Hand-over note after the visit to the robotics academy

The academy runs Saturday courses for children of 8 to 17. Over five Saturdays each child builds, wires and programs a small rover, then takes it home. They want a two-wheel, radio-controlled rover kit with a space theme: a face that lights up and a flag. They expect 120 kits a year and may change the look between school years.

What they need:

- Children assemble it with screwdrivers and hex keys. Staff can solder and glue parts beforehand.
- Finished, it stands in a storage bay 200 mm long, 190 mm wide and 150 mm high, flag included.
- At most 600 g with cells.
- 6 V from household cells, changed by a child without tools. One hour of driving per set.
- It carries 0.15 kg on top, drives at 0.3 m/s or more on a level floor, and climbs their 8 degree ramp with that load.
- Apart from the wheels, everything stays at least 6 mm off the floor, because of cables and mat edges.
- It survives a child leaning on the top (50 N), running into a wall (50 N on the nose), and a finger pushing sideways at the tip of anything that stands up (10 N). Such tips must be blunt, as children bend over it.
- It notices a wall ahead in time to stop.
- Their micro-USB leads and 2.54 mm jumper leads must plug in with the rover closed, for programming and for a pupil's own sensor.

Use is indoors and dry, on hard floors and short carpet.

The course fee leaves about EUR 60 a kit for all parts, including any tooling spread over the first year. How it is made, and by whom, is open.

## Design

**What 120 kits and a storage bay allow**

Cost settles the body first. Even a simple mould at about EUR 3,000 takes EUR 25 from each of 120 kits, out of 60, and the look may change next year. A printed tub needs no mould but ties up a printer for hours per kit and hides the wiring from the child. I choose two flat decks, laser-cut from 3 mm black acrylic and held apart by bought brass posts. A new look is then a new cutting file, and the children can reach the boards and wires with the top off.

The hard loads are the 50 N hand, the 50 N knock and the 10 N finger. The ramp sizes the drive. With a rover of about 520 g plus 0.15 kg, 8 degrees asks 0.67 x 9.81 x sin 8° = 0.91 N, and a rolling drag of 5 % of the weight adds 0.33 N. That makes 0.022 N·m at each of two 70 mm wheels.

**Wheels, motors and the third point of support**

A yellow hobby gearmotor gives 200 rpm free at 6 V and 0.08 N·m at stall. I rate it at a quarter of that, 0.02 N·m, for steady driving, so the ramp runs it slightly over for the length of a climb. Stock push-on wheels come in several sizes. With cells sagged to 4 V, a 43 mm wheel runs at only 0.30 m/s free, which misses the target once loaded. A 70 mm wheel runs at 0.49 m/s, or about 0.44 with the rolling drag. It also puts the axle 35 mm up, which makes room below the deck.

The motors lie lengthwise on the lower deck with their bodies forward. That puts the centre of mass an estimated 17 mm ahead of the axle. Turned to the rear, the two 33.5 g units would take back about 9 mm of it, and the nose would sit too lightly.

The nose needs a third support. A fixed skid is cheaper, but it scrapes sideways in every turn on the spot and catches mat edges. I take a bought swivel caster with a 27 mm wheel and 12 mm trail. Its swept circle stays 10 mm clear of the cell holder. After reversing, its wheel points ahead and reaches 107 mm in front of the axle, so that position sets the overall length.

Each gearmotor bolts to a low nylon block with two M3 screws and square nuts. The block is symmetric, so one piece serves both sides. With a hand on the deck each wheel carries about 24 N, 13 mm outboard of where the shaft's flats begin. That bends the shaft with 312 N·mm, or 33 MPa on the flatted and tapped section. The usual nylon shaft would have little to spare there once it has taken up moisture, and would not stand a hand near the deck's edge. So I take the gearmotors with steel shafts. Their ends are tapped, and an M2.5 machine screw holds each wheel.

**Cells under the floor**

At the estimated 0.8 A when driving, alkaline AAA cells would not last the hour. C cells are 26 mm thick, and under a deck whose lower face is 28 mm up they leave 2 mm. They also add about 170 g and break the mass limit. Four AA cells fit. Their holder hangs under the lower deck and opens downward, so a child snaps cells in by hand and no lead moves. The cells end 10.4 mm above the floor.

**Thirty-two millimetres between the decks**

The main board's upper face lies 16.6 mm above the lower deck, and its screw terminals add 10 mm. A 25 mm post would press the top deck onto them. A 32 mm post leaves 5.4 mm for wires. The face's lead plugs into a jack 16.5 mm high. On the main board it would hit the top deck, so it stands on a second board, low along the left side, which also holds the range finder's circuit. The main board plugs onto that one. The micro-USB socket and a six-pole 2.54 mm socket face out at the open tail.

The eyes do two jobs. Each has an opal ring lit from behind, and in its centre a 10 mm ultrasonic capsule: one sends, one receives. A third board behind the face carries the capsules and the lamps' LEDs. Its two legs reach down into the bumper to light a bar on each side.

**A nose that takes knocks, and things that stand up**

The bumper is printed in nylon powder, which leaves its light chambers free of supports. It lies on the lower deck and reaches 2.7 mm ahead of it, so once the caster trails, a wall met head-on touches nylon before acrylic. If only the two M3 screws held it, 25 N each on 3 x 3 mm of acrylic is 2.8 MPa. The caster's stem is bolted into the same piece. The mounts and the two sockets for mast and rod are also nylon powder prints. The face, switch stand, cable clips and nut pockets have plain shapes that a filament printer makes in PETG without much support.

The flag's mast is 4 mm steel and ends 131 mm above the floor; the soft ball over its tip reaches 143.5 mm. A 10 N push at the ball's top bends the mast with 10 x 64 = 640 N·mm at the socket's mouth, or 102 MPa; drawn free-cutting steel yields above 300. At the deck the moment is 775 N·mm, so I glue a 22 mm pad of the same sheet underneath. At twice the thickness, the bending stress there falls to about a quarter. A shorter antenna rod of 2.2 mm hard stainless wire stands behind it. The same push, at the top of its own ball, puts 10 x 46.5 = 465 N·mm on its thread's 1.95 mm core, about 640 MPa, which hard-drawn wire stands, as it breaks only above 1,500. The mast's tip is domed, and the rod ends in a rounded 4 mm head. Over each, staff glue a 25 mm ball of sponge rubber with a hole to its middle; on the rod, the glue also sets behind the head. The flag sits 2 mm below the mast's ball, and its cloth passes 2 mm clear of the rod's.

For the leaning hand I treat the top deck as a beam between the posts 73 mm apart: 50 x 73 / 4 = 912 N·mm on a strip 32.6 mm wide and 3 mm thick gives 19 MPa. Cast acrylic breaks at around 70.

**Wires, order of building, repairs**

Motor leads are tied to the lower deck through pairs of slots. The four supply leads pass through clips under the top deck. No wire crosses a moving joint. Each motor has its own resettable fuse, since a stalled one draws 1 A.

Staff first glue on nine pockets for M3 nuts, eight to the lower deck and one to the low board. The children start with the lower deck: mounts, motors, bumper, caster, face. Then come the switch, ties, low board, cell holder, main board, plugs, posts and wheels. The top deck, with mast, rod and clips already on it, closes the rover with eight screws at 0.1 N·m, because acrylic cracks under more. Cells go in last, from below. Changing the caster means taking off the top deck and the face, which covers its nut. I accept that for a part that rarely fails.

**Against the brief**

- Storage bay: met. 170.5 mm long from the caster, turned ahead, to the ball on the rod, 170 mm over the tyres, 143.5 mm high with the ball on the mast; the bay has 200, 190 and 150.
- Mass: met by estimate, about 520 g of the 600 allowed; to be weighed.
- Cells changed without tools, 6 V: met. One hour of driving: to be tested.
- Speed: met by calculation on a hard floor, 0.44 m/s on sagged cells where 0.3 is asked; short carpet drags more and is to be tested.
- Ramp with 0.15 kg: to be tested. The motors' stall torque is ample, but 0.022 N·m is a tenth over the 0.02 N·m rating, and each motor then draws about 0.16 + 0.84 x 0.022 / 0.08 = 0.39 A, if it takes 0.16 A running free. A 0.35 A fuse could cut that off. Each motor's fuse therefore holds 0.5 A, of which about 0.41 A is left at 40 °C, and trips at 1 A. That is just what a stalled motor draws on fresh cells, so the trip is to be tested too. On cells sagged to 4 V a stalled motor draws only 0.67 A, which such a fuse may let pass; whether the motor stands that is to be tested.
- Floor clearance: met. 8 mm at the caster's fork, 10.4 mm at the cells, against 6.
- Hand on top: near the middle, top deck and wheel shafts hold by calculation. Near an edge, over the axle and 42 mm out, one wheel carries 50 x 115.5 / 147 + 2 = 41 N. That would put 53 MPa on a nylon shaft, and moist nylon yields at about 45. On the steel shafts, with their tapped ends, it makes 57 MPa, and even mild steel yields only above 200. A hand near an edge is still to be tested, and so are the lower deck and the gearmotors' cases. More than 5.1 x 17 / 50 = 1.7 mm behind the axle, the same hand tips the rover back until the lower deck's tail meets the floor. Nothing supports it there yet, so a skid under the tail has to be worked out.
- Knock on the nose: the screws' bearing is low; the whole nose is to be tested. The lower deck's front corners stand out beside the bumper, and a slanting hit can reach them. At the tail the rod's ball stands 4.5 mm out behind the decks, so a wall met in reverse pushes on the rod first; that is to be tested too.
- Finger on a tip: mast and rod hold by calculation. The balls lengthen the finger's lever, so the acrylic around mast and rod is to be tested with them on. Bare, both tips are rounded but only 4 mm across, which can still injure the eye of a child bending over: 10 N on 12.6 mm² is 0.8 MPa. A 25 mm ball flattened by 2 mm spreads the same push over a circle 13.6 mm across, or 145 mm², which leaves 0.07 MPa. Whether the balls are soft enough for an eye, and whether the glue keeps them on when a child pulls, is to be tested.
- Noticing a wall: to be tested. From 0.73 m/s, a stop spread over half a second takes 0.73 x 0.5 / 2 = 0.18 m, so the eyes must report a wall from farther off than that. The program that then stops the motors is still to be written.
- Leads plugged in with the rover closed: met, at the tail.
- Radio control: open. The main board has the radio, but the remote has yet to be chosen and the control program made.
- Screwdrivers and hex keys only: missed. The rod's lock nut also needs a small spanner, the caster's a 7 mm nut driver, and the tails of the four cable ties a cutter. Nine M3 nuts would need a spanner too, so each sits in a glued-on pocket: a fingertip keeps it in, and the child turns only the screw. Besides soldering and gluing, staff crimp the plugs and set one insert hot. May staff also trim the ties, and fit the rod, the bumper and the caster beforehand? The caster's fork does not pass the deck's slot, so it can only follow the bumper. If they may not, rod, caster and leads need other fixings, which have to be worked out and which the model doesn't have.
- EUR 60: not costed; all parts have to be priced before release. Flat laser-cut decks, stock wheels, caster and posts, one mount for both sides and no moulds all serve it. The gearmotors cost more with steel shafts than with nylon ones, and who supplies them with tapped ends is to be asked.

The drive has another weakness. The weight holds the nose down with 5.1 N x 17 mm = 0.09 N·m, while both motors at stall give 0.16. A full-power start can lift the nose, and so can hard braking in reverse, so the kit needs a motor routine that ramps both over half a second, which doesn't exist yet. Reaching 0.73 m/s in that time asks 0.52 x 1.47 + 0.26 = 1.02 N, or 0.036 N·m at the wheels.

design.py (build123d, millimetres) builds the pieces and their assembly, and ends with product, the parts list, where each made piece names the folder of its shop programs. Part 1 of 2:

FILE: design.py
"""Two-wheel educational rover: two acrylic decks on posts, two gearmotors, a swivel caster, a lit face and a flag."""

import math

from build123d import *


# The drive axle lies above y = 0, the nose points to -y, and +x is the rover's left side.
SIDES = (1, -1)
UP = (Align.CENTER, Align.CENTER, Align.MIN)
DOWN = (Align.CENTER, Align.CENTER, Align.MAX)

# Fasteners
M4_CLEAR = 4.5
M3_CLEAR, M3_CLOSE = 3.4, 3.2
M2_5_CLEAR = 2.7
M2_CLEAR = 2.4
M2_5_CORE = 2.05
ST_CLEAR = 2.5  # for the 2.2 mm tapping screws
ST_PILOT = 1.9
ST_LARGE_PILOT = 2.4  # for the 2.9 mm ones
WASHER = (2.7, 6, 0.5)  # ISO 7089 M2.5: bore, across, thick
SPACER = (3.2, 6, 2)  # nylon, for M3: bore, across, long
LOCK_NUTS = {2.5: (5, 2, 2.75), 3: (5.5, 2.4, 4), 4: (7, 3.2, 5)}  # ISO 10511: across flats, height of the hexagon, height in all
SQUARE_NUT, NUT_PLAY = (5.5, 1.8), 0.3  # DIN 562 M3: across flats, thick
NUT_SLOT = [size + NUT_PLAY for size in SQUARE_NUT]
POCKET_W, POCKET_H, POCKET_TAIL = 8.4, 2, 6  # holds an M3 nut by its flats; the tail widens the glued face
DRILL_POINT = 118

# Heights
SHEET = 3
TYRE_D = 70
AXLE_Z = TYRE_D / 2
DECK_Z = AXLE_Z - 4  # upper face of the lower deck
UNDER_Z = DECK_Z - SHEET
POST_L = 32
CEILING_Z = DECK_Z + POST_L
TOP_Z = CEILING_Z + SHEET

# Posts
POST_D = 4.5  # its ends bear on the acrylic
POST_THREAD = 7  # M2.5
FRONT_POST, WAIST_POST = (33.5, -71), (36.5, -25.5)
POSTS = [(s * x, y) for x, y in (FRONT_POST, WAIST_POST, (39, 36.5), (38, 52)) for s in SIDES]

# Top deck; outlines are the corners (x, y, radius) of one half, slots are (x, y, width, length)
TAIL_X, TAIL_Y, TAIL_R = 43.5, 59, 8
TOP_OUTLINE = [(20, -92, 4), (38.5, -73, 6), (39.5, -57.5, 2), (28.5, -57.5, 2), (28.5, -34, 4), (42.5, -32, 6), (42, 6, 0), (39.5, 31, 4), (TAIL_X, 34, 3), (TAIL_X, TAIL_Y, TAIL_R)]
SEAM_YS = (-28.5, 6.5)
CENTRE_SLOTS = [(0, -87, 20, 3), (0, -46.5, 5, 20), (0, SEAM_YS[0], 14, 2.5), (0, SEAM_YS[0] - 2, 8, 3), (0, SEAM_YS[1], 8, 2.2)]
PAIRED_SLOTS = [(13.5, SEAM_YS[0], 7, 2.2), (15.5, SEAM_YS[1], 17, 2.2), (21, -65.5, 2.5, 3), (32.5, 24.5, 2.2, 15), (31, 30.8, 4.5, 2.4), (31, 18.2, 4.5, 2.4)]
SLOT_GRIDS = [((28.5, -11), (5.5, 6), (3, 3), (2.4, 3.5)), ((20, 24.5), (6, 6.3), (2, 3), (3.2, 3.2))]  # centre, pitch, count, size
TAIL_SLOTS = [(-7.5, 46, 5, 2.5), (-2, 42.5, 2.5, 6), (7, 43.5, 7, 2.2), (-13, 53.5, 2.2, 4), (20.5, 53.5, 2.5, 5), (30, 50.5, 3.5, 4), (9.5, 55, 7, 2.2), (-6.5, 55.5, 6, 2.2), (-26, 55.5, 7, 2.2)]
SLOT_R = 0.5
WINDOW = (12.5, -47, 7.5, 18)  # a tongue stands into each
WINDOW_TONGUE, WINDOW_CORNER = (4.5, 5), 3
PAIRED_HOLES = [(21.5, -59), (23, -35), (21, -74), (35, -61.5), (18, -84)]
SINGLE_HOLES = [(-3.5, 33), (-1, 27.5), (-1, 22), (-28, 43), (31, 36), (28, 55.5)]
SMALL_HOLE = 2.2
PANEL_X, PANEL_Y = 15, 36.5
MAST_AT, MAST_LAND = (-14, 40.5), 6  # the seam stops short of the mast's socket, where it would notch the deck
SEAMS = [
    ((-31, SEAM_YS[0]), (31, SEAM_YS[0])), ((-33, SEAM_YS[1]), (33, SEAM_YS[1])), ((PANEL_X, PANEL_Y), (PANEL_X + 2, TAIL_Y)),
    ((-34, PANEL_Y), (MAST_AT[0] - MAST_LAND, PANEL_Y)), ((MAST_AT[0] + MAST_LAND, PANEL_Y), (PANEL_X, PANEL_Y)),
]
SEAM_W, SEAM_DEPTH = 0.6, 0.3

# Lower deck; the notch at the axle passes the gearmotor's last gear
SIDE_X, NOTCH_X, NOTCH_Y = 58, 41, 9.5
LOWER_OUTLINE = [
    (12, -93, 80), (42, -86, 30), (54, -78, 3), (54.5, -68.5, 2), (SIDE_X, -65, 3),
    (SIDE_X, -NOTCH_Y, 2), (NOTCH_X, -NOTCH_Y, 2), (NOTCH_X, NOTCH_Y, 2), (SIDE_X, NOTCH_Y, 2),
    (SIDE_X, 26, 5), (TAIL_X, 33, 4), (TAIL_X, TAIL_Y, TAIL_R),
]
CASTER_SLOT = (29, 15.4)  # takes the caster's head by its flats, and passes the face's screws
EAR_HOLES = [(50, -66.5), (49.5, -73)]
LEAD_SLOT = (-26, 30, 9, 6)  # for the battery's leads

# Cable ties, 2.5 wide: each holds two leads on a web between two slots
MOTOR_TIE, SWITCH_TIE, BATTERY_TIE = (18, -68), (2.5, 23), (-11, 30)
TIES = [*[Pos(s * MOTOR_TIE[0], MOTOR_TIE[1]) for s in SIDES], Pos(*SWITCH_TIE) * Rot(0, 0, 90), Pos(*BATTERY_TIE)]
TIE_W, TIE_T, TIE_HEAD, TIE_WEB, TIE_SLOT = 2.5, 1, (4.7, 5, 3.6), 4, (3.5, 2.2)
WIRE_D, CORE_D = 1.4, 0.9

# Gearmotor, a bought unit that serves on either side: x from its mid-plane, z from the axle
MOTOR_X = 50  # its mid-plane in the rover
BOX_W, BOX_H, BOX_REAR, BOX_FRONT, BOX_EDGE = 17.5, 22, -27.5, -54, 0.8
BOX_LOW = DECK_Z - AXLE_Z
BOX_TOP = BOX_LOW + BOX_H
BOX_KNEE, BOX_BROW, HOOD_T = 10, -49.5, 1.2  # the front leans back from the knee's height to the brow, between two cheeks
PEG_D, PEG_H, PEG_AT = 7.5, 2.4, (-31.5, 6.5)
VENT_D, VENT_AT, TOP_VENT_D, TOP_VENT_AT = 3, (-39, 6), 1.6, (2.8, -36.5)
DIMPLES = [(-47.5, 15), (-50, 5.5)]
CAN_Z, CAN_D, CAN_FLATS = 5, 14.5, 12
CAN_L = 22
COLLAR_WALL, COLLAR_FRONT, RIB_D, RIB_TOP = 0.9, -58, 6.5, 15
CAP_FRONT, CAP_BOSS, ROTOR_END = -62.5, (6.5, 2.5), (2, 1.2)  # across and long
TAG_Z, TAG = 5.8, (2, 2, 0.4)
GEAR_W, GEAR_R, NECK_TOP, NECK_END = 11, 8, 6, -18.5  # the narrow case behind the box holds the last gears
BOLT_Y, BOLT_HOLE, JOURNAL_D = 13, 3.1, 9
GEAR_IN, GEAR_OUT = MOTOR_X - GEAR_W / 2, MOTOR_X + GEAR_W / 2
SHAFT_D, SHAFT_FLATS, SHAFT_L, FLAT_L, SHAFT_TAP = 5.4, 3.7, 38, 8.5, (2.5, 9)  # the shaft that TT wheels take
FREE_RPM, STALL_NM = 200, 0.08

# Motor mounts: a low block inboard of each gearmotor, arched over its journal
MOUNT_X, MOUNT_L, MOUNT_H, MOUNT_BEVEL, ARCH_R = 35, 43, 8.5, 3, 7
MOUNT_SCREWS = [(39.5, s * 18.5) for s in SIDES]
NUT_SEAT, JOURNAL_PLAY = 2, 0.3

# Wheels, stock push-on wheels for TT motors: z outward from the tyre's mid-plane
WHEEL_X = 73.5  # both wheels stand on one axle line
TYRE_W = 23
SEAT_R, FLANGE_R, BARREL_R = 22.2, 23.6, 20.8
BEAD_IN, BEAD_OUT, RIM_FACE = 6.6, 9, 10.4
TREAD_T = 2.8
LUGS, LUG_GAP, LUG_DEPTH, LUG_START = 24, 2.8, 1.6, 5.5
SIPE_W, SIPE_DEPTH, GROOVE_W, GROOVE_DEPTH = 1.5, 1.2, 0.9, 0.6
SPOKES, SPOKE_W, SPOKE_T = 6, 4.4, 3
HUB_D, HUB_BOSS, HUB_FACE, HUB_SEAT, HUB_RECESS = 9, 12, 8.7, 7.7, 7
SHAFT_END = MOTOR_X + SHAFT_L / 2 - WHEEL_X
HUB_DEPTH, HUB_GRIP = 8, 0.06  # the hub is pushed tight on the shaft's flats

# Caster, a bought unit with a threaded stem: y from its swivel
SWIVEL_Y, TRAIL = -81.5, 12
CASTER_D, CASTER_W, CASTER_RIM, CASTER_WEB, CASTER_HUB, CASTER_RIBS = 27, 13, 2.4, 3, 8, 6
CASTER_Z = CASTER_D / 2
FORK_T, FORK_GAP, FORK_EYE = 1.5, 14.5, 5.5
FORK_TOP, CROWN_FRONT, CROWN_BACK = UNDER_Z - 0.6, -5.5, 7.5
AXLE_D, AXLE_HEAD = 3, (4.6, 1.2)
CASTER_PLAY = 0.3
HEAD_D, HEAD_FLATS, RACE, STEM = 17, 15, (11, 2.2), (4, 8)  # the race and the M4 stem: across and long

# Bumper and light bars
BUMPER_NOSE, BUMPER_ARC, BUMPER_X, BUMPER_CORNER, BUMPER_BACK = -94.5, 135, 42.5, 7, -74
BUMPER_TOP, BUMPER_EDGE = DECK_Z + 7.5, 1
LIP_TOP, LIP_OUT = DECK_Z + 1.7, 1.2
ARM_X, ARM_BACK, WING_BACK = 28, -66.5, -77.5
BOSS_D, BOSS_TOP = 7, DECK_Z + 4.5
BUMPER_SCREW, BUMPER_DIMPLE = (40.4, -73.5), (39.5, -82)
NOSE_SCREW = (22, -81)  # holds the bumper down beside the caster
STEM_WELL, STEM_SEAT, SPIGOT_L = 11, DECK_Z + 2, 1  # for the caster's nut
BAR_X, BAR_Z, BAR_PROUD, BAR_FRAME = (25, 37.5), DECK_Z + 4.7, 0.3, 1
BAR_DEPTH, BAR_SHOULDER = 3, 0.6  # a thin diffuser, lit across an open chamber
GLUE_GAP = 0.2  # a side, in a printed pocket

# Face: drawn on its back, y up from the bumper, z forward
FACE_W, FACE_H, FACE_T, FACE_BACK = 73, 20, 6, -78
EYE_X, EYE_Y = 18.5, 9.8
BEZEL_D, BEZEL_H, GOGGLE_D, GOGGLE_H, BRIDGE_H = 18, 6, 22, 3, 14.5
RING_D, RING_BORE, RING_SUNK = 14.4, 10.2, 0.2
SONAR_D, SONAR_L, SONAR_SUNK = 9.9, 7, 0.7  # stock 10 mm ultrasonic capsules
SONAR_PITCH, SONAR_PIN, SONAR_LEG = 5, 0.9, (0.6, 7)
LED_ROOM = 13
FACE_HOLES = [(s * 32.5, y) for y in (16, 11.5) for s in SIDES]
FACE_SCREWS, FACE_SCREW_Z, FACE_PILOT = [(s * 11.5, FACE_BACK - 2.4) for s in SIDES], BUMPER_TOP - 4, 6.5  # reached through the caster's slot

# Boards
PCB_T = 1.6
LIGHT_BOARD = (FACE_W, 2, 19.5)  # width, lower and upper edge
LEG_X, LEG_END = (BAR_X[0], FACE_W / 2), -5.5  # a leg reaches down behind each light bar
FACE_POLES, PH_PITCH, PH_PIN = 6, 2, 0.75  # JST PH
BOARD_HOLE, STANDOFF_AF = 3.2, 5.5

# Sensor board: it lies low along the left side, and the main board plugs onto it
LOW_T, LOW_Z = 2, DECK_Z + SPACER[2]
LOW_TOP = LOW_Z + LOW_T
BOARD_X, LOW_INNER, LOW_FRONT = 33.5, 11.5, -63
LOW_OUTLINE = [
    (LOW_INNER, LOW_FRONT, 1), (37.5, LOW_FRONT, 1), (37.5, -47, 1), (BOARD_X, -47, 1),
    (BOARD_X, -4, 1), (29.5, -4, 1), (29.5, 4, 1), (BOARD_X, 4, 1),  # round the gearmotor's spare shaft end
    (BOARD_X, 50, 2), (19, 50, 1), (19, 40, 1), (LOW_INNER, 40, 1),
]
LOW_SCREW = (15.5, -45)
JACK, JACK_AT, SHIELD_T = (13, 12.4, 16.5), (30, -56), 0.25  # shielded RJ25, its mouth inboard
JACK_ROWS, JACK_PITCH, JACK_PIN, SHIELD_PINS = (1.9, 4.4), 1.02, 0.9, [(-4, s * 4) for s in SIDES]
RJ_PLUG, RJ_DEPTH, RJ_Z = (12.4, 9.65, 6.6), 9.5, 7.5
STACK_AT, STACK_POLES, STACK_SOCKET, STACK_BAR = (31, 12.5), 6, 8.5, 2.5
HEADER_PITCH, HEADER_PIN = 2.54, 1  # takes 0.64 mm header pins

# Main board
BOARD_Z = LOW_TOP + STACK_SOCKET + STACK_BAR
BOARD_TOP = BOARD_Z + PCB_T
BOARD_FRONT, BOARD_TAIL, NECK_X = -49.5, TAIL_Y - 1.5, 27  # its sockets and buttons stand at the rover's tail
BOARD_OUTLINE = [
    (35, BOARD_FRONT, 1), (35, -29.5, 1), (BOARD_X, -27.5, 1), (BOARD_X, 21.5, 1), (NECK_X, 21.5, 1), (NECK_X, BOARD_TAIL, 2),
    (-NECK_X, BOARD_TAIL, 2), (-NECK_X, -4, 1), (-BOARD_X, -4, 2), (-BOARD_X, BOARD_FRONT, 2),
]
SHORT_STANDOFFS, LONG_STANDOFFS = [(29.3, -23.5), (23, 46)], [(-29.3, -45.3), (-29.3, -8.2), (-23, 46)]  # on the sensor board, and on the deck
STANDOFFS = SHORT_STANDOFFS + LONG_STANDOFFS
INNER_ROW, OUTER_ROW, TERMINAL_YS = 23.1, 30.5, (-43.5, -33.5)  # two rows, back to back
TERMINALS = dict(zip(("left motor", "right motor", "front tap", "rear tap"), [(x, y) for x in (INNER_ROW, OUTER_ROW) for y in TERMINAL_YS]))
TERMINAL_PITCH, TERMINAL_H, TERMINAL_PIN, TERMINAL_WIRE = 5, 10, 1.3, 3.6
POWER_SOCKET, XH_PITCH, XH_PIN, XH_H = (-10, -12), 2.5, 0.95, 6.1  # JST XH, its mouth toward +x
USB_SOCKET = (-13.5, BOARD_TAIL - 2.75)  # micro-USB B
SPARE_SOCKET, SPARE_POLES = (3.5, BOARD_TAIL - 10.2), 6  # for a pupil's own sensor

# Battery: the holder hangs under the lower deck and opens downward
HOLDER_L, HOLDER_W, HOLDER_H, HOLDER_WALL, HOLDER_Y = 58, 62, 15, 1.5, -14
HOLDER_Z = UNDER_Z - SPACER[2]
CELL_D, CELL_L, CELL_BAY, CELL_PITCH = 14.3, 50.3, 14.6, 15  # AA
CELL_Z, HOLDER_FLOOR = 8.4, 2.2
CELLS = [((k - 1.5) * CELL_PITCH, 1 if k % 2 else -1) for k in range(4)]  # place and the way its plus points
CELL_PLUS = HOLDER_L / 2 - HOLDER_WALL - 1
HOLDER_SCREWS = [(s * 7, k * CELL_PITCH) for s in SIDES for k in SIDES]
TAG_PITCH, HOLDER_TAG_X, HOLDER_TAG_Z = 5, -23, 6
HOLDER_TAGS = [HOLDER_TAG_X + s * TAG_PITCH / 2 for s in SIDES]

# Power switch
SWITCH_Y, SWITCH_Z = 55, DECK_Z + 7.8
SWITCH_CUT, SWITCH_PANEL, SWITCH_DEPTH, SWITCH_TABS = (13.7, 8.5), 1.8, 10.5, (0, 5)  # 15 x 10.5 rocker
STAND_W, STAND_H, STAND_D, STAND_FOOT = 36, 14.4, 12, 2.4
STAND_SCREWS = [(s * 14.2, SWITCH_Y - 7) for s in SIDES]

# Cable clips under the top deck; the right one is spare
CLIPS = [(37, SEAM_YS[1]), (-37, SEAM_YS[1]), (37, -0.5)]
CLIP_W, CLIP_H, CLIP_REACH, CLIP_WALL = 5.5, 7.6, 9.5, 1.4

# Mast, rod and flag
MAST_D, MAST_L = 4, 62
MAST_THREAD, MAST_DRILL, MAST_CHAMFER = 8, 10, 0.1
MAST_PAD = 22  # doubles the deck under the mast
MAST_SOCKET, MAST_FLOOR = [(4, 0), (4, 6.5), (3.6, 6.9), (3.6, 12), (3, 13.5)], 3
MAST_BORE = 4.1
ROD_AT, ROD_D = (0, 51), 2.2
ROD_L, ROD_HEAD = 44, (4, 1.8)  # a blunt head guards its tip
ROD_BELOW, ROD_THREAD, ROD_MAJOR = 7, 13, 2.5  # the wire has the pitch diameter of its rolled M2.5 thread
ROD_SOCKET = [(3.8, 0), (3.8, 2.4), (3.1, 2.8), (2.8, 7.4), (2.4, 8)]
ROD_INSERT = (ROD_MAJOR, 3.5, 3)  # heat-set, M2.5: bore, across, long
FLAG_Z, FLAG_L, FLAG_H, FLAG_T, FLAG_CORNER = TOP_Z + 19, 38, 31.5, 0.5, 2
FLAG_R, FLAG_WRAP, FLAG_TURN = MAST_D / 2 + 0.04, 300, -40  # the sleeve is glued round the mast
TIP_BALL, TIP_BORE = 25, MAST_D + 0.08  # soft balls, glued over the tips of mast and rod


def whole(half):
    """The corners of a symmetric outline, from those of its +x half."""
    return [*half, *[(-x, y, r) for x, y, r in reversed(half)]]


def paired(items):
    return [(s * x, *rest) for x, *rest in items for s in SIDES]


def rounded_polygon(corners):
    with BuildSketch() as plan:
        Polygon(*[(x, y) for x, y, _ in corners], align=None)
        for x, y, r in corners:
            if r:
                fillet(plan.vertices().sort_by_distance((x, y, 0))[0], r)
    return plan.sketch


def slots(items):
    with BuildSketch() as cut:
        for x, y, width, length in items:
            with Locations((x, y)):
                RectangleRounded(width, length, SLOT_R)
    return cut.sketch


# ---------------------------------------------------------------- decks


def top_deck_plan():
    x, y, width, length = WINDOW
    inner, outer, front, rear = x - width / 2, x + width / 2, y - length / 2, y + length / 2
    root, half = outer - WINDOW_TONGUE[0], WINDOW_TONGUE[1] / 2
    window = [(inner + WINDOW_CORNER, front), (outer, front), (outer, y - half), (root, y - half), (root, y + half), (outer, y + half), (outer, rear), (inner, rear), (inner, front + WINDOW_CORNER)]
    with BuildSketch() as plan:
        add(rounded_polygon(whole(TOP_OUTLINE)))
        add(slots(CENTRE_SLOTS + paired(PAIRED_SLOTS) + TAIL_SLOTS), mode=Mode.SUBTRACT)
        for s in SIDES:
            add(rounded_polygon([(s * u, v, SLOT_R) for u, v in window][::s]), mode=Mode.SUBTRACT)
        for centre, pitch, count, size in SLOT_GRIDS:
            with Locations(*paired([centre])), GridLocations(*pitch, *count):
                RectangleRounded(*size, SLOT_R, mode=Mode.SUBTRACT)
        for places, d in ((POSTS + [MAST_AT, ROD_AT], M2_5_CLEAR), (CLIPS, ST_CLEAR), (paired(PAIRED_HOLES) + SINGLE_HOLES, SMALL_HOLE)):
            with Locations(*places):
                Circle(d / 2, mode=Mode.SUBTRACT)
    return plan.sketch


def make_top_deck():
    with BuildPart() as deck:
        extrude(top_deck_plan(), SHEET)
        with BuildSketch(Plane.XY.offset(SHEET)):
            for seam in SEAMS:
                SlotArc(Edge.make_line(*seam), SEAM_W)
        extrude(amount=-SEAM_DEPTH, mode=Mode.SUBTRACT)
    return deck.part


def make_lower_deck():
    holder = [(x, y + HOLDER_Y) for x, y in HOLDER_SCREWS]
    screws = [*STANDOFFS, LOW_SCREW, *STAND_SCREWS, *holder, *paired([BUMPER_SCREW, *MOUNT_SCREWS])]
    with BuildPart() as deck:
        with BuildSketch():
            add(rounded_polygon(whole(LOWER_OUTLINE)))
            with Locations((0, SWIVEL_Y)):
                SlotOverall(*CASTER_SLOT, mode=Mode.SUBTRACT)
            add(slots([LEAD_SLOT]), mode=Mode.SUBTRACT)
            with Locations(*TIES), GridLocations(1, TIE_WEB + TIE_SLOT[1], 1, 2):
                RectangleRounded(*TIE_SLOT, SLOT_R, mode=Mode.SUBTRACT)
            for places, d in ((POSTS, M2_5_CLEAR), (screws, M3_CLEAR), (paired([NOSE_SCREW]), ST_CLEAR), (paired(EAR_HOLES), SMALL_HOLE)):
                with Locations(*places):
                    Circle(d / 2, mode=Mode.SUBTRACT)
        extrude(amount=SHEET)
    return deck.part


# ---------------------------------------------------------------- motor mount


def make_motor_mount():
    """Built as the left one, in the rover's own frame; turned round, it is the right one."""
    top, bolts = DECK_Z + MOUNT_H, [(s * BOLT_Y, AXLE_Z) for s in SIDES]
    with BuildPart() as mount:
        with BuildSketch(Plane.YZ.offset(MOUNT_X)):
            with Locations((0, AXLE_Z)):
                Circle(ARCH_R)
            with Locations((0, DECK_Z)):
                Rectangle(MOUNT_L, MOUNT_H, align=(Align.CENTER, Align.MIN))
                Rectangle(MOUNT_L, MOUNT_H, align=(Align.CENTER, Align.MAX), mode=Mode.SUBTRACT)
            with Locations((0, AXLE_Z)):  # passes the shaft's spare end
                Circle(SHAFT_D / 2 + JOURNAL_PLAY, mode=Mode.SUBTRACT)
            with Locations(*bolts):
                Circle(M3_CLOSE / 2, mode=Mode.SUBTRACT)
        extrude(amount=GEAR_IN - MOUNT_X)
        with BuildSketch(Plane.XZ):  # the inboard edge is bevelled
            Polygon((MOUNT_X, top - MOUNT_BEVEL / 2), (MOUNT_X + 2 * MOUNT_BEVEL, top + 1.5 * MOUNT_BEVEL), (MOUNT_X, top + 1.5 * MOUNT_BEVEL), align=None)
        extrude(amount=MOUNT_L, both=True, mode=Mode.SUBTRACT)
        with Locations(Plane.YZ * Pos(0, AXLE_Z, GEAR_IN)):
            Cylinder((JOURNAL_D + JOURNAL_PLAY) / 2, (BOX_W - GEAR_W) / 2 + JOURNAL_PLAY, align=DOWN, mode=Mode.SUBTRACT)
            Cone(JOURNAL_D / 2, JOURNAL_D / 2 + 0.6, 0.6, align=DOWN, mode=Mode.SUBTRACT)
        with BuildSketch(Plane.YZ.offset(GEAR_IN - NUT_SEAT)):  # nut slots, open above
            with Locations(*[(y, z - SQUARE_NUT[0] / 2) for y, z in bolts]):
                Rectangle(NUT_SLOT[0], MOUNT_H, align=(Align.CENTER, Align.MIN))
        extrude(amount=-NUT_SLOT[1], mode=Mode.SUBTRACT)
        with Locations(*[Location((x, y, DECK_Z), (180, 0, 0)) for x, y in MOUNT_SCREWS]):
            Hole(ST_LARGE_PILOT / 2, MOUNT_H - 1)
    return mount.part


# ---------------------------------------------------------------- bumper and face


def bumper_plan(out, back):
    with BuildSketch() as plan:
        with Locations((0, BUMPER_NOSE + BUMPER_ARC)):
            Circle(BUMPER_ARC + out)
        with Locations((0, back)):
            Rectangle(2 * (BUMPER_X + out), 40, align=(Align.CENTER, Align.MAX), mode=Mode.INTERSECT)
        fillet(plan.vertices().group_by(Axis.Y)[0], BUMPER_CORNER + out)
    return plan.sketch


def bar_strip(beyond, proud, sunk):
    """A strip along the bumper's arc: so much longer than a light bar at each end, and so far out of the bumper's face and into it."""
    with BuildSketch() as plan:
        with Locations((0, BUMPER_NOSE + BUMPER_ARC)):
            Circle(BUMPER_ARC + proud)
            Circle(BUMPER_ARC - sunk, mode=Mode.SUBTRACT)
        with Locations((sum(BAR_X) / 2, BUMPER_NOSE)):
            Rectangle(BAR_X[1] - BAR_X[0] + 2 * beyond, 40, mode=Mode.INTERSECT)
    return plan.sketch


def make_light_bar():
    with BuildPart() as bar:
        extrude(bar_strip(0, BAR_PROUD, BAR_DEPTH - BAR_PROUD), SHEET / 2, both=True)
    return bar.part


def make_bumper():
    """Built in the rover's own heights; it lies on the lower deck's nose and carries the caster."""
    with BuildPart() as bumper:
        with BuildSketch(Plane.XY.offset(DECK_Z)) as lip:
            add(bumper_plan(LIP_OUT, ARM_BACK))
            fillet(lip.vertices().group_by(Axis.Y)[-1], 3)
            with Locations((0, BUMPER_BACK + 10)):
                RectangleRounded(2 * ARM_X, 20, 3, mode=Mode.SUBTRACT)
        extrude(amount=LIP_TOP - DECK_Z)
        with BuildSketch(Plane.XY.offset(LIP_TOP)):
            add(bumper_plan(0, WING_BACK))
            with Locations((0, BUMPER_BACK)):
                Rectangle(2 * (LEG_X[1] + 1.5), 10, align=(Align.CENTER, Align.MAX))
        extrude(amount=BUMPER_TOP - LIP_TOP)
        fillet(bumper.faces().sort_by(Axis.Z)[-1].edges().filter_by(lambda e: e.center().Y < WING_BACK - 0.1), BUMPER_EDGE)
        with Locations(*[(x, y, LIP_TOP) for x, y in paired([FRONT_POST])]):
            Cylinder(BOSS_D / 2, BOSS_TOP - LIP_TOP, align=UP)
        with Locations(*[(x, y, BUMPER_TOP) for x, y in paired([FRONT_POST])]):
            Hole(POST_D / 2 + 0.3)
        with Locations(*[(x, y, BUMPER_TOP) for x, y in paired([BUMPER_SCREW])]):
            CounterBoreHole(M3_CLEAR / 2, 3.1, BUMPER_TOP - LIP_TOP)
        with Locations(*[(x, y, BUMPER_TOP) for x, y in paired([BUMPER_DIMPLE])]):
            Hole(0.8, 0.6)
        with Locations((0, SWIVEL_Y, BUMPER_TOP)):  # for the caster's stem and nut
            CounterBoreHole(M4_CLEAR / 2, STEM_WELL / 2, BUMPER_TOP - STEM_SEAT)
            Cone(STEM_WELL / 2, STEM_WELL / 2 + 0.3, 0.3, align=DOWN, mode=Mode.SUBTRACT)
        with Locations(*[(x, y, BUMPER_TOP) for x, y in paired([NOSE_SCREW])]):
            Hole(ST_PILOT / 2)
        with BuildSketch(Plane.XY.offset(BAR_Z)):  # frames round the light bars
            add(bar_strip(BAR_FRAME, BAR_PROUD, BAR_DEPTH))
            mirror(about=Plane.YZ)
        extrude(amount=SHEET / 2 + BAR_FRAME, both=True)
        with BuildSketch(Plane.XY.offset(BAR_Z)):
            add(bar_strip(GLUE_GAP, BAR_DEPTH, BAR_DEPTH - BAR_PROUD))
            mirror(about=Plane.YZ)
        extrude(amount=SHEET / 2 + GLUE_GAP, both=True, mode=Mode.SUBTRACT)
        with Locations(*[(s * sum(BAR_X) / 2, FACE_BACK, BAR_Z) for s in SIDES]):  # chambers from the LEDs to the bars
            Box(BAR_X[1] - BAR_X[0] - 2 * BAR_SHOULDER, FACE_BACK - BUMPER_NOSE, SHEET, align=(Align.CENTER, Align.MAX, Align.CENTER), mode=Mode.SUBTRACT)
        with Locations(*[(s * sum(LEG_X) / 2, FACE_BACK + 0.2, BUMPER_TOP) for s in SIDES]):  # for the light board's legs
            Box(LEG_X[1] - LEG_X[0] + 0.8, PCB_T + 2, 0.4 - LEG_END, align=DOWN, mode=Mode.SUBTRACT)
        with Locations(*[Location((x, y, DECK_Z), (180, 0, 0)) for x, y in FACE_SCREWS]):
            CounterBoreHole(ST_CLEAR / 2, 2.4, FACE_SCREW_Z - DECK_Z)
    return bumper.part


def make_face_housing():
    eyes = [(s * EYE_X, EYE_Y) for s in SIDES]
    front, swivel = FACE_T + BEZEL_H, FACE_BACK - SWIVEL_Y
    with BuildPart() as face:
        with BuildSketch() as plate:
            add(rounded_polygon(whole([(FACE_W / 2, 0, 0), (FACE_W / 2, FACE_H, 1)])))
        extrude(amount=FACE_T)
        chamfer(face.faces().sort_by(Axis.Z)[-1].edges().filter_by(lambda e: e.center().Y > 0.1), 0.5)
        with BuildSketch(Plane.XY.offset(FACE_T - 1)):  # goggles
            with Locations(*eyes):
                Circle(GOGGLE_D / 2)
            Rectangle(2 * EYE_X, BRIDGE_H, align=(Align.CENTER, Align.MIN))
            add(plate.sketch_local, mode=Mode.INTERSECT)
        extrude(amount=GOGGLE_H + 1)
        with BuildSketch(Plane.XZ):  # spigot: locates the face in the well of the caster's nut
            with Locations((0, swivel)):
                Circle(STEM_WELL / 2 - 0.15)
            Rectangle(FACE_W, FACE_W, align=(Align.CENTER, Align.MIN), mode=Mode.INTERSECT)
        extrude(amount=SPIGOT_L)
        with Locations(*eyes):
            Cylinder(BEZEL_D / 2, front, align=UP)
        fillet(face.edges().group_by(Axis.Z)[-1], 0.6)
        with Locations(*[(x, y, front) for x, y in eyes]):
            CounterBoreHole(LED_ROOM / 2, RING_D / 2 + GLUE_GAP, SHEET + RING_SUNK)
        with Locations(*[(x, y, FACE_T) for x, y in FACE_HOLES]):
            Hole(ST_PILOT / 2)
        with Locations((0, EYE_Y)):  # room for the socket's pins
            Box((FACE_POLES + 1) * PH_PITCH, 4, 2.6, align=UP, mode=Mode.SUBTRACT)
        with Locations(Location((0, -SPIGOT_L, swivel), (-90, 0, 0))):  # room for the caster's stem and nut
            Cone(4.2, 2.4, 2.2, align=UP, mode=Mode.SUBTRACT)
        with Locations(*[Location((x, 0, FACE_BACK - y), (90, 0, 0)) for x, y in FACE_SCREWS]):
            Hole(ST_PILOT / 2, FACE_PILOT)
    return face.part


def make_eye_ring():
    with BuildPart() as ring:
        Cylinder(RING_D / 2, SHEET, align=UP)
        Hole(RING_BORE / 2)
    return ring.part


# ---------------------------------------------------------------- boards, stand and clips


def pin_row(centre, pitch, count, along):
    return [(centre[0] + along[0] * (k - (count - 1) / 2) * pitch, centre[1] + along[1] * (k - (count - 1) / 2) * pitch) for k in range(count)]


TERMINAL_PINS = {name: pin_row(at, TERMINAL_PITCH, 2, (0, 1)) for name, at in TERMINALS.items()}
POWER_PINS = pin_row(POWER_SOCKET, XH_PITCH, 4, (0, 1))
SPARE_PINS = pin_row(SPARE_SOCKET, HEADER_PITCH, SPARE_POLES, (1, 0))
STACK_PINS = pin_row(STACK_AT, HEADER_PITCH, STACK_POLES, (0, 1))
JACK_LEGS = [(JACK_ROWS[k % 2], y) for k, (_, y) in enumerate(pin_row((0, 0), JACK_PITCH, FACE_POLES, (0, 1)))]
JACK_PINS, JACK_EARTHS = [[(JACK_AT[0] + x, JACK_AT[1] + y) for x, y in legs] for legs in (JACK_LEGS, SHIELD_PINS)]
FACE_PINS = pin_row((0, EYE_Y), PH_PITCH, FACE_POLES, (-1, 0))
SONAR_PINS = [pin_row((s * EYE_X, EYE_Y), SONAR_PITCH, 2, (0, s)) for s in SIDES]


def bare_board(corners, thickness, *holes):
    with BuildPart() as board:
        with BuildSketch():
            add(rounded_polygon(corners))
            for places, d in holes:
                with Locations(*places):
                    Circle(d / 2, mode=Mode.SUBTRACT)
        extrude(amount=thickness)
    return board.part


def make_main_board():
    terminals = [pin for pins in TERMINAL_PINS.values() for pin in pins]
    return bare_board(BOARD_OUTLINE, PCB_T, (STANDOFFS, BOARD_HOLE), (terminals, TERMINAL_PIN), (POWER_PINS, XH_PIN), (SPARE_PINS + STACK_PINS, HEADER_PIN))


def make_sensor_board():
    return bare_board(LOW_OUTLINE, LOW_T, (SHORT_STANDOFFS + [LOW_SCREW], BOARD_HOLE), (STACK_PINS, HEADER_PIN), (JACK_PINS, JACK_PIN), (JACK_EARTHS, TERMINAL_PIN))


def make_light_board():
    width, low, high = LIGHT_BOARD
    outline = whole([(LEG_X[0], low, 1), (LEG_X[0], LEG_END, 1), (width / 2, LEG_END, 1), (width / 2, high, 1)])
    return bare_board(outline, PCB_T, (FACE_HOLES[:2], M2_CLEAR), (FACE_PINS, PH_PIN), (sum(SONAR_PINS, []), SONAR_PIN))


def make_switch_stand():
    """The origin lies on the deck, under the panel's outer face."""
    wall = SWITCH_CUT[0] + 8
    with BuildPart() as stand:
        with BuildSketch():
            add(rounded_polygon(whole([(STAND_W / 2, -STAND_D, 3), (STAND_W / 2, 0, 3)])))
            with Locations(*[(x, y - SWITCH_Y) for x, y in STAND_SCREWS]):
                Circle(M3_CLEAR / 2, mode=Mode.SUBTRACT)
        extrude(amount=STAND_FOOT)
        with BuildSketch(Plane.XZ):
            Rectangle(wall, STAND_H, align=(Align.CENTER, Align.MIN))
            with Locations((0, SWITCH_Z - DECK_Z)):
                Rectangle(*SWITCH_CUT, mode=Mode.SUBTRACT)
        extrude(amount=SWITCH_PANEL)
        chamfer(stand.faces().sort_by(Axis.Y)[-1].inner_wires()[0].edges(), 0.5)
        with BuildSketch(*[Plane.YZ.offset(s * (wall - SWITCH_PANEL) / 2) for s in SIDES]):  # gussets
            Polygon((0, 0), (0, STAND_H), (-SWITCH_PANEL, STAND_H), (-STAND_D, STAND_FOOT), (-STAND_D, 0), align=None)
        extrude(amount=SWITCH_PANEL / 2, both=True)
    return stand.part


def make_cable_clip():
    """A hook that opens toward -x; the origin is its screw, at the deck's underside."""
    half, floor = CLIP_W / 2, CLIP_WALL - CLIP_H
    hook = [(half, 0, 0), (-half, 0, 0), (-half, floor, 1), (CLIP_WALL - CLIP_REACH, floor, 1), (CLIP_WALL - CLIP_REACH, -1.8, 0.5), (-CLIP_REACH, -1.8, 0.5), (-CLIP_REACH, -CLIP_H, 2), (half, -CLIP_H, 1)]
    with BuildPart() as clip:
        with BuildSketch(Plane.XZ):
            add(rounded_polygon(hook))
        extrude(amount=half, both=True)
        Hole(ST_PILOT / 2)
    return clip.part


def make_nut_pocket():
    """The origin is its screw, on the glued face; the tail points to -y."""
    with BuildPart() as pocket:
        with BuildSketch():
            with Locations((0, -POCKET_TAIL / 2)):
                SlotOverall(POCKET_TAIL + POCKET_W, POCKET_W, rotation=90)
            RegularPolygon((LOCK_NUTS[3][0] + NUT_PLAY) / 2, 6, major_radius=False, mode=Mode.SUBTRACT)
        extrude(amount=POCKET_H)
    return pocket.part


# ---------------------------------------------------------------- mast, rod and flag


def socket(outside, bore, floor, through):
    top = outside[-1][1]
    with BuildPart() as body:
        with BuildSketch(Plane.XZ):
            Polygon((through / 2, 0), *outside, (bore / 2, top), (bore / 2, floor), (through / 2, floor), align=None)
        revolve(axis=Axis.Z)
    return body.part


def make_mast_socket():
    return socket(MAST_SOCKET, MAST_BORE, MAST_FLOOR, M2_5_CLEAR)


def make_rod_socket():
    return socket(ROD_SOCKET, M2_5_CLEAR, ROD_INSERT[2] + 1, ROD_INSERT[1])


def make_mast_pad():
    with BuildPart() as pad:
        Cylinder(MAST_PAD / 2, SHEET, align=UP)
        Hole(M2_5_CLEAR / 2)
    return pad.part


def tapped_hole(d, depth, core, drilled):
    """Half section of a blind thread with its drill's point, from z = 0 up."""
    point = core / 2 / math.tan(math.radians(DRILL_POINT / 2))
    return [(0, 0), (d / 2, 0), (d / 2, depth), (core / 2, depth), (core / 2, drilled), (0, drilled + point)]


def make_mast():
    with BuildPart() as mast:
        Cylinder(MAST_D / 2, MAST_L - MAST_D / 2, align=UP)
        chamfer(mast.edges().sort_by(Axis.Z)[0], MAST_CHAMFER)
        with Locations((0, 0, MAST_L - MAST_D / 2)):
            Sphere(MAST_D / 2)
        with BuildSketch(Plane.XZ):
            Polygon(*tapped_hole(2.5, MAST_THREAD, M2_5_CORE, MAST_DRILL), align=None)
        revolve(axis=Axis.Z, mode=Mode.SUBTRACT)
    return mast.part


def make_rod():
    with BuildPart() as rod:
        with Locations((0, 0, ROD_L)):
            Cylinder(ROD_HEAD[0] / 2, ROD_HEAD[1], align=DOWN)
        fillet(rod.edges().filter_by(GeomType.CIRCLE), 0.5)
        Cylinder(ROD_D / 2, ROD_L, align=UP)
        Cylinder(ROD_MAJOR / 2, ROD_THREAD, align=UP)
    return rod.part


def make_flag():
    """The sleeve is rolled about the z axis; the cloth leaves it at the back, toward +x."""
    with BuildPart() as flag:
        with BuildSketch(Plane.XZ.offset(-FLAG_R)):
            add(rounded_polygon([(0, 0, 0), (FLAG_L, 0, FLAG_CORNER), (FLAG_L, FLAG_H, FLAG_CORNER), (0, FLAG_H, 0)]))
        extrude(amount=-FLAG_T)
        with BuildSketch(Plane.YZ):
            with Locations((FLAG_R, 0)):
                Rectangle(FLAG_T, FLAG_H, align=Align.MIN)
        revolve(axis=Axis.Z, revolution_arc=FLAG_WRAP)
    return flag.part


def make_tip_ball():
    """Bored from below to its middle, which is the origin."""
    with BuildPart() as ball:
        Sphere(TIP_BALL / 2)
        Cylinder(TIP_BORE / 2, TIP_BALL, align=DOWN, mode=Mode.SUBTRACT)
    return ball.part


# ---------------------------------------------------------------- bought: gearmotor


def across(y):
    """The plane square to the motor's axis at y, with its origin on that axis; it faces forward."""
    return Plane((0, y, CAN_Z), x_dir=(1, 0, 0), z_dir=(0, -1, 0))


def can_section(grow=0.0):
    with BuildSketch() as section:
        Circle(CAN_D / 2 + grow)
        Rectangle(CAN_FLATS + 2 * grow, 2 * CAN_D, mode=Mode.INTERSECT)
        fillet(section.vertices(), 2 + grow)
    return section.sketch


def make_gearbox_case():
    cheek, recess = BOX_W / 2 - HOOD_T, BOX_BROW - HOOD_T / 2
    with BuildPart() as case:
        with BuildSketch(Plane.YZ):
            add(rounded_polygon([(BOX_FRONT, BOX_LOW, 0), (BOX_REAR, BOX_LOW, 0), (BOX_REAR, BOX_TOP, 1), (BOX_BROW, BOX_TOP, 1), (BOX_FRONT, BOX_KNEE, 8)]))
        extrude(amount=BOX_W / 2, both=True)
        fillet([edge for face in case.faces().filter_by(Plane.YZ) for edge in face.edges() if edge.center().Z > BOX_LOW + 1], BOX_EDGE)
        with BuildSketch(across(recess)):  # the recess under the hood
            with Locations((0, BOX_TOP - HOOD_T - CAN_Z)):
                RectangleRounded(2 * cheek, BOX_TOP - BOX_KNEE, 1, align=(Align.CENTER, Align.MAX))
        extrude(amount=recess - COLLAR_FRONT, mode=Mode.SUBTRACT)
        with BuildSketch(across(recess)):  # collar
            add(can_section(COLLAR_WALL))
        extrude(amount=recess - COLLAR_FRONT)
        with Locations(across(BOX_BROW) * Pos(0, RIB_TOP - CAN_Z - RIB_D / 2)):
            Cylinder(RIB_D / 2, BOX_BROW - COLLAR_FRONT - BOX_EDGE, align=UP)
        with Locations((0, BOX_REAR, BOX_LOW)):  # neck
            Box(GEAR_W, NECK_END - BOX_REAR, NECK_TOP - BOX_LOW, align=(Align.CENTER, Align.MIN, Align.MIN))
        fillet(case.faces().sort_by(Axis.Y)[-1].edges().sort_by(Axis.Z)[-1], 3)
        with Locations(Plane.YZ * Pos(PEG_AT)):
            Cylinder(PEG_D / 2, BOX_W + 2 * PEG_H)
        faces = case.faces().sort_by(Axis.X)
        fillet(faces[0].edges() + faces[-1].edges(), BOX_EDGE)
        extrude(across(COLLAR_FRONT) * can_section(), -CAN_L, mode=Mode.SUBTRACT)
        with Locations((*TOP_VENT_AT, BOX_TOP)):
            Hole(TOP_VENT_D / 2, 2)
        for places, d, depth in (([VENT_AT], VENT_D, 2), (DIMPLES, 1.4, 0.4)):
            with Locations(*[Location((s * BOX_W / 2, y, z), (0, 90 * s, 0)) for y, z in places for s in SIDES]):
                Hole(d / 2, depth)
    return case.part


def make_final_drive_case():
    with BuildPart() as case:
        with BuildSketch(Plane.YZ):
            Polygon((NECK_END, BOX_LOW), (0, BOX_LOW), (0, GEAR_R), (NECK_END, -BOX_LOW), align=None)
            Circle(GEAR_R)
            SlotCenterPoint((0, 0), (BOLT_Y, 0), -2 * BOX_LOW)
        extrude(amount=GEAR_W / 2, both=True)
        with Locations(Plane.YZ):
            Cylinder(JOURNAL_D / 2, BOX_W)
            Hole(SHAFT_D / 2 + 0.1)
            with GridLocations(2 * BOLT_Y, 1, 2, 1):
                Hole(BOLT_HOLE / 2)
    return case.part


def make_motor_can():
    """With the free end of its rotor's shaft, and its two solder tags."""
    with BuildPart() as can:
        extrude(across(COLLAR_FRONT) * can_section(), -CAN_L)
        with Locations(across(COLLAR_FRONT)):
            Cylinder(ROTOR_END[0] / 2, COLLAR_FRONT - CAP_FRONT + CAP_BOSS[1] + ROTOR_END[1], align=UP)
            with GridLocations(1, 2 * TAG_Z, 1, 2):
                Box(TAG[0], TAG[2], COLLAR_FRONT - CAP_FRONT + TAG[1], align=UP)
    return can.part


def make_motor_end_cap():
    with BuildPart() as cap:
        extrude(across(COLLAR_FRONT) * can_section(), COLLAR_FRONT - CAP_FRONT)
        fillet(cap.faces().sort_by(Axis.Y)[0].edges(), BOX_EDGE)
        with Locations(across(CAP_FRONT)):
            Cylinder(CAP_BOSS[0] / 2, CAP_BOSS[1], align=UP)
        fillet(cap.faces().sort_by(Axis.Y)[0].edges(), 1.5)
        add(make_motor_can(), mode=Mode.SUBTRACT)
    return cap.part


def make_output_shaft():
    ends = [Location((s * SHAFT_L / 2, 0, 0), (0, 90 * s, 0)) for s in SIDES]
    with BuildPart() as shaft:
        with Locations(Plane.YZ):
            Cylinder(SHAFT_D / 2, SHAFT_L)
        with Locations(*ends):
            with GridLocations(SHAFT_FLATS + 2, 1, 2, 1):
                Box(2, SHAFT_D, FLAT_L, align=DOWN, mode=Mode.SUBTRACT)
            Hole(SHAFT_TAP[0] / 2, SHAFT_TAP[1])
    return shaft.part


# ---------------------------------------------------------------- bought: caster


def make_caster_head():
    """The origin lies on the face that bears on the bumper; the balls of its race are not drawn"""
    with BuildPart() as head:
        with BuildSketch():
            Circle(HEAD_D / 2)
            Rectangle(HEAD_D, HEAD_FLATS, mode=Mode.INTERSECT)
        extrude(amount=FORK_TOP + CASTER_PLAY - DECK_Z)
        with Locations((0, 0, FORK_TOP - DECK_Z)):
            Cylinder(RACE[0] / 2 + 0.05, RACE[1], align=UP, mode=Mode.SUBTRACT)
        Cylinder(STEM[0] / 2, STEM[1], align=UP)
        chamfer(head.edges().sort_by(Axis.Z)[-1], 0.4)
    return head.part


def tangent_point(centre, radius, point, side):
    """Where a line from the point touches the circle."""
    reach = Vector(point) - Vector(centre)
    return Vector(centre) + radius * reach.normalized().rotate(Axis.Z, side * math.degrees(math.acos(radius / reach.length)))


def make_caster_fork():
    """Built in the rover's own heights, about its swivel."""
    eye, front, back = (-TRAIL, CASTER_Z), (-TRAIL, FORK_TOP), (CROWN_BACK, FORK_TOP - FORK_T)
    with BuildPart() as fork:
        with BuildSketch(Plane.YZ):  # each leg runs straight from its eye up to the crown
            Polygon(tangent_point(eye, FORK_EYE, front, 1), tangent_point(eye, FORK_EYE, back, -1), back, (CROWN_BACK, FORK_TOP), front, align=None)
            with Locations(eye):
                Circle(FORK_EYE)
                Circle(AXLE_D / 2, mode=Mode.SUBTRACT)
        extrude(amount=FORK_GAP / 2 + FORK_T, both=True)
        fillet(fork.faces().sort_by(Axis.Z)[-1].edges().filter_by(Axis.Y), 1)
        Box(FORK_GAP, 4 * TRAIL, FORK_TOP - FORK_T, align=UP, mode=Mode.SUBTRACT)
        with Locations((0, CROWN_FRONT)):
            Box(FORK_GAP, 2 * TRAIL, DECK_Z, align=(Align.CENTER, Align.MAX, Align.MIN), mode=Mode.SUBTRACT)
        with Locations((0, 0, FORK_TOP)):
            Cylinder(RACE[0] / 2, RACE[1], align=UP)
    return fork.part


def make_caster_axle():
    grip = FORK_GAP + 2 * FORK_T
    with BuildPart() as axle:
        Cylinder(AXLE_HEAD[0] / 2, grip + 2 * AXLE_HEAD[1])
        fillet(axle.edges().filter_by(GeomType.CIRCLE), 1)
        Cylinder(AXLE_HEAD[0], grip, mode=Mode.SUBTRACT)
        Cylinder(AXLE_D / 2, grip)
        with BuildSketch(*[Plane.XY.offset(s * (grip / 2 + AXLE_HEAD[1])) for s in SIDES]):
            RegularPolygon(0.75, 6, major_radius=False)
        extrude(amount=0.8, both=True, mode=Mode.SUBTRACT)
    return axle.part


def make_caster_wheel():
    r, dish = CASTER_D / 2, CASTER_D / 2 - CASTER_RIM
    with BuildPart() as wheel:
        Cylinder(r, CASTER_W)
        fillet(wheel.edges().filter_by(GeomType.CIRCLE), 1.2)
        with Locations((0, 0, CASTER_WEB / 2), Location((0, 0, -CASTER_WEB / 2), (180, 0, 0))):
            Cone(dish - 0.8, dish, (CASTER_W - CASTER_WEB) / 2, align=UP, mode=Mode.SUBTRACT)
        with PolarLocations(dish / 2 + 1, CASTER_RIBS):
            Box(dish - 1, 1.2, CASTER_W - 3.5)
        Cylinder(CASTER_HUB / 2, FORK_GAP - 2 * CASTER_PLAY)
        with BuildSketch(Plane.XZ):  # the seam round the tread
            Polygon((r - 0.25, 0), (r + 0.25, -0.5), (r + 0.25, 0.5), align=None)
        revolve(axis=Axis.Z, mode=Mode.SUBTRACT)
        Hole((AXLE_D + CASTER_PLAY) / 2)
    return wheel.part


# ---------------------------------------------------------------- bought: wheels


def make_rim():
    hub_end = SHAFT_END - HUB_DEPTH
    barrel = [(FLANGE_R, RIM_FACE), (BARREL_R + 1.2, RIM_FACE), (BARREL_R + 1.2, RIM_FACE - 0.6), (BARREL_R, RIM_FACE - 0.6)]
    seat = [(SEAT_R, BEAD_IN - 2), (SEAT_R + 0.8, BEAD_IN - 1.2), (SEAT_R + 0.8, BEAD_IN), (SEAT_R, BEAD_IN), (SEAT_R, BEAD_OUT), (FLANGE_R, BEAD_OUT)]
    half = seat + barrel
    with BuildPart() as spoke:
        with BuildSketch(Plane.XZ):
            Polygon((HUB_D / 2 - 1, HUB_SEAT - SPOKE_T - 2), (BARREL_R + 0.5, BEAD_OUT - SPOKE_T), (BARREL_R + 0.5, BEAD_OUT + 0.3), (HUB_D / 2 - 1, HUB_SEAT), align=None)
        extrude(amount=SPOKE_W / 2, both=True)
        chamfer(spoke.faces().sort_by(Axis.Z)[-1].edges().sort_by(SortBy.LENGTH)[-2:], 0.8)
    with BuildPart() as rim:
        with BuildSketch(Plane.XZ):
            Polygon(*half, *[(r, -z) for r, z in reversed(half)], align=None)
            Polygon((0, hub_end), (HUB_D / 2, hub_end), (HUB_D / 2, 2), (HUB_BOSS / 2, 4), (HUB_BOSS / 2, HUB_FACE - 0.5), (HUB_BOSS / 2 - 0.5, HUB_FACE), (0, HUB_FACE), align=None)
        revolve(axis=Axis.Z)
        with PolarLocations(0, SPOKES):
            add(spoke.part)
        with BuildSketch(Plane.XY.offset(hub_end)):  # fits the TT motor's two-flat shaft
            Circle((SHAFT_D - HUB_GRIP) / 2)
            Rectangle(SHAFT_FLATS - HUB_GRIP, HUB_D, mode=Mode.INTERSECT)
        extrude(amount=HUB_DEPTH, mode=Mode.SUBTRACT)
        chamfer(rim.faces().sort_by(Axis.Z)[0].inner_wires()[0].edges(), 0.4)
        with Locations((0, 0, HUB_FACE)):
            CounterBoreHole(M2_5_CLEAR / 2, HUB_RECESS / 2, HUB_FACE - HUB_SEAT + WASHER[2])
    return rim.part

def tyre_room():
    """Section of the air room, from the axis out."""
    bore, crown = SEAT_R, TYRE_D / 2 - TREAD_T
    with BuildSketch(Plane.XZ) as room:
        with BuildLine():
            Polyline((0, 0), (0, BEAD_IN), (bore + 2, BEAD_IN))
            ThreePointArc((bore + 2, BEAD_IN), (26.2, 8.5), (28.2, 9.1))
            ThreePointArc((28.2, 9.1), (30.1, 8.1), (crown - 0.9, 5.8))
            ThreePointArc((crown - 0.9, 5.8), (crown - 0.2, 2.9), (crown, 0))
            mirror(about=Plane.XZ)
        make_face()
    return room.sketch


def make_tyre():
    r, side, bore = TYRE_D / 2, TYRE_W / 2, SEAT_R
    with BuildPart() as gap:  # between two shoulder lugs, with the curved sipe that runs in from it
        with BuildSketch(Plane.XZ):
            Polygon((r - LUG_DEPTH - 0.2, LUG_START), (r + 1, LUG_START), (r + 1, side + 1), (r - 4.8, side + 1), (r - 4.4, side - 1.2), (r - 2.6, side - 3), align=None)
        extrude(amount=LUG_GAP / 2, both=True)
        with BuildSketch(Plane.YZ.offset(r - SIPE_DEPTH - 0.2)):
            SlotArc(Edge.make_three_point_arc((0.4, LUG_START + 0.9), (4.4, 4.6), (3.4, 1.9)), SIPE_W)
        extrude(amount=3)
    with BuildPart() as tyre:
        with BuildSketch(Plane.XZ):
            with BuildLine():
                Polyline((bore, 0), (bore, BEAD_OUT), (FLANGE_R + 0.2, BEAD_OUT), (FLANGE_R + 0.2, RIM_FACE + 0.2))
                ThreePointArc((FLANGE_R + 0.2, RIM_FACE + 0.2), (28, side), (r - 4, side - 0.5))
                ThreePointArc((r - 4, side - 0.5), (r - 1.7, side - 1.5), (r - 0.7, 7.6))
                ThreePointArc((r - 0.7, 7.6), (r - 0.18, 3.8), (r, 0))
                mirror(about=Plane.XZ)
            make_face()
            with Locations((r, 0), *[(r - 0.3, s * (LUG_START + 1.2)) for s in SIDES]):
                Rectangle(2 * GROOVE_DEPTH, GROOVE_W, mode=Mode.SUBTRACT)
        revolve(axis=Axis.Z)
        revolve(tyre_room(), Axis.Z, mode=Mode.SUBTRACT)
        with PolarLocations(0, LUGS):
            add(gap.part, mode=Mode.SUBTRACT)
        with PolarLocations(0, LUGS, 180 / LUGS):
            add(gap.part.mirror(Plane.XY), mode=Mode.SUBTRACT)
    return tyre.part


# ---------------------------------------------------------------- bought: electrics


def make_cell_holder():
    with BuildPart() as holder:
        with BuildSketch():
            RectangleRounded(HOLDER_L, HOLDER_W, 2)
        extrude(amount=HOLDER_H)
        with Locations((0, 0, HOLDER_FLOOR)):
            Box(HOLDER_L - 2 * HOLDER_WALL, 4 * CELL_PITCH, HOLDER_H, align=UP, mode=Mode.SUBTRACT)
        with Locations(*[(s * HOLDER_L / 4, 0, 0) for s in SIDES]):  # clips, which the cells snap under
            Box(5, HOLDER_W, CELL_Z + 2.9, align=UP)
        with Locations(*[Location((0, y, CELL_Z + (CELL_BAY - CELL_D) / 2), (0, 90, 0)) for y, _ in CELLS]):
            Cylinder(CELL_BAY / 2, HOLDER_L - 2 * HOLDER_WALL, mode=Mode.SUBTRACT)
        with Locations((0, 0, CELL_Z)):  # room for fingers
            Box(HOLDER_L / 3, 2 * HOLDER_W, HOLDER_H, align=UP, mode=Mode.SUBTRACT)
        with Locations(*[(x, y, HOLDER_FLOOR) for x, y in HOLDER_SCREWS]):
            CounterSinkHole(1.6, 3.36, counter_sink_angle=90)
        with Locations(*[(-x, HOLDER_W / 2 + 1, HOLDER_TAG_Z) for x in HOLDER_TAGS]):
            Box(2, 2, 0.5)
    return holder.part


def make_cell_contacts():
    wall = HOLDER_L / 2 - HOLDER_WALL
    reach = wall + CELL_PLUS - CELL_L + 0.3  # each spring presses 0.3 into its cell
    with BuildPart() as contacts:
        for y, way in CELLS:
            with Locations(Location((way * wall, y, CELL_Z), (0, -90 * way, 0))):
                Cylinder(3, wall - CELL_PLUS, align=UP)
            with Locations(Location((-way * wall, y, CELL_Z), (0, 90 * way, 0))):
                Cone(4.5, 2.5, reach, align=UP)
                Cone(4, 2, reach, align=UP, mode=Mode.SUBTRACT)
    return contacts.part


def make_cell():
    with BuildPart() as cell:
        Cylinder(CELL_D / 2, CELL_L - 1.2, align=UP)
        chamfer(cell.edges().filter_by(GeomType.CIRCLE), 0.4)
        Cylinder(2.55, CELL_L, align=UP)
    return cell.part


def make_switch_housing():
    length, width = SWITCH_CUT[0] - 0.5, SWITCH_CUT[1] - 0.3
    with BuildPart() as housing:
        with BuildSketch():
            RectangleRounded(15, 10.5, 1)
        extrude(amount=1.5)
        Box(length, width, SWITCH_DEPTH, align=DOWN)
        with BuildSketch(Plane.XZ):  # snap wedges
            Polygon((length / 2, -SWITCH_PANEL), (length / 2, -6.8), (length / 2 + 0.7, -SWITCH_PANEL), align=None)
            mirror(about=Plane.YZ)
        extrude(amount=1.9, both=True)
        with Locations((0, 0, -4)):
            Box(11.2, 6.8, 8, align=UP, mode=Mode.SUBTRACT)
        with Locations(Location((0, 0, 0.75), (90, 0, 0))):
            Cylinder(0.65, 7.7, mode=Mode.SUBTRACT)
        with Locations(*[(x, 0, -SWITCH_DEPTH) for x in SWITCH_TABS]):
            Box(0.8, 2.8, 6, align=DOWN)
    return housing.part


def make_switch_rocker():
    with BuildPart() as rocker:
        with BuildSketch(Plane.XZ):  # drawn switched on
            with Locations(Location((0, 0.75), -11)):
                Circle(5.4)
                Polygon((0, 1), (-5.4, 2), (-5.4, -2), (5.4, -2), (5.4, 2), align=None, mode=Mode.INTERSECT)
        extrude(amount=3.25, both=True)
        with Locations(Location((0, 0, 0.75), (90, 0, 0))):
            Cylinder(0.6, 7.6)
    return rocker.part


def make_terminal_housing():
    """Two poles along x; the wires enter from -y."""
    with BuildPart() as housing:
        with BuildSketch(Plane.YZ):
            Polygon((-4, 0), (3.6, 0), (3.6, 6.4), (3.2, TERMINAL_H), (-2.6, TERMINAL_H), (-4, 6.4), align=None)
        extrude(amount=TERMINAL_PITCH, both=True)
        with GridLocations(TERMINAL_PITCH, 1, 2, 1):
            with Locations((0, -0.8, 1.2)):
                Box(3.8, 6.4, 5.2, align=UP, mode=Mode.SUBTRACT)
            with Locations((0, 0, 6)):
                Cylinder(1.9, TERMINAL_H, align=UP, mode=Mode.SUBTRACT)
            with Locations((0, 3.6, 1.5)):
                Box(2.2, 1.2, TERMINAL_H, align=UP, mode=Mode.SUBTRACT)
            Cylinder(0.5, 4, mode=Mode.SUBTRACT)
    return housing.part


def make_terminal_clamp():
    with BuildPart() as clamp:
        with Locations((0, 0, 1.2)):
            Box(3.8, 4.8, 5.2, align=UP)
            Cylinder(0.5, 5, align=DOWN)
        with Locations((0, 0, TERMINAL_WIRE)):
            Box(2.4, 6, 3.2, mode=Mode.SUBTRACT)
        with Locations((0, 0, 6.4)):
            Cylinder(1.8, 2.6, align=UP)
        with Locations((0, 0, 9)):
            Box(4, 0.6, 1.6, mode=Mode.SUBTRACT)
    return clamp.part


def make_power_socket():
    """Lies on the board with its mouth toward +y; the origin is the middle of its pins."""
    with BuildPart() as body:
        with Locations((0, 3.45, 0)):
            Box(12.4, 11.5, XH_H, align=UP)
        with Locations((0, 6.2, XH_H / 2)):
            Box(10.8, 6, 4.3, mode=Mode.SUBTRACT)
        with Locations((0, 6.2, XH_H)):  # keyway
            Box(7, 6, 2.4, mode=Mode.SUBTRACT)
        with GridLocations(XH_PITCH, 1, 4, 1):
            Cylinder(0.35, 3.4, align=DOWN)
    return body.part
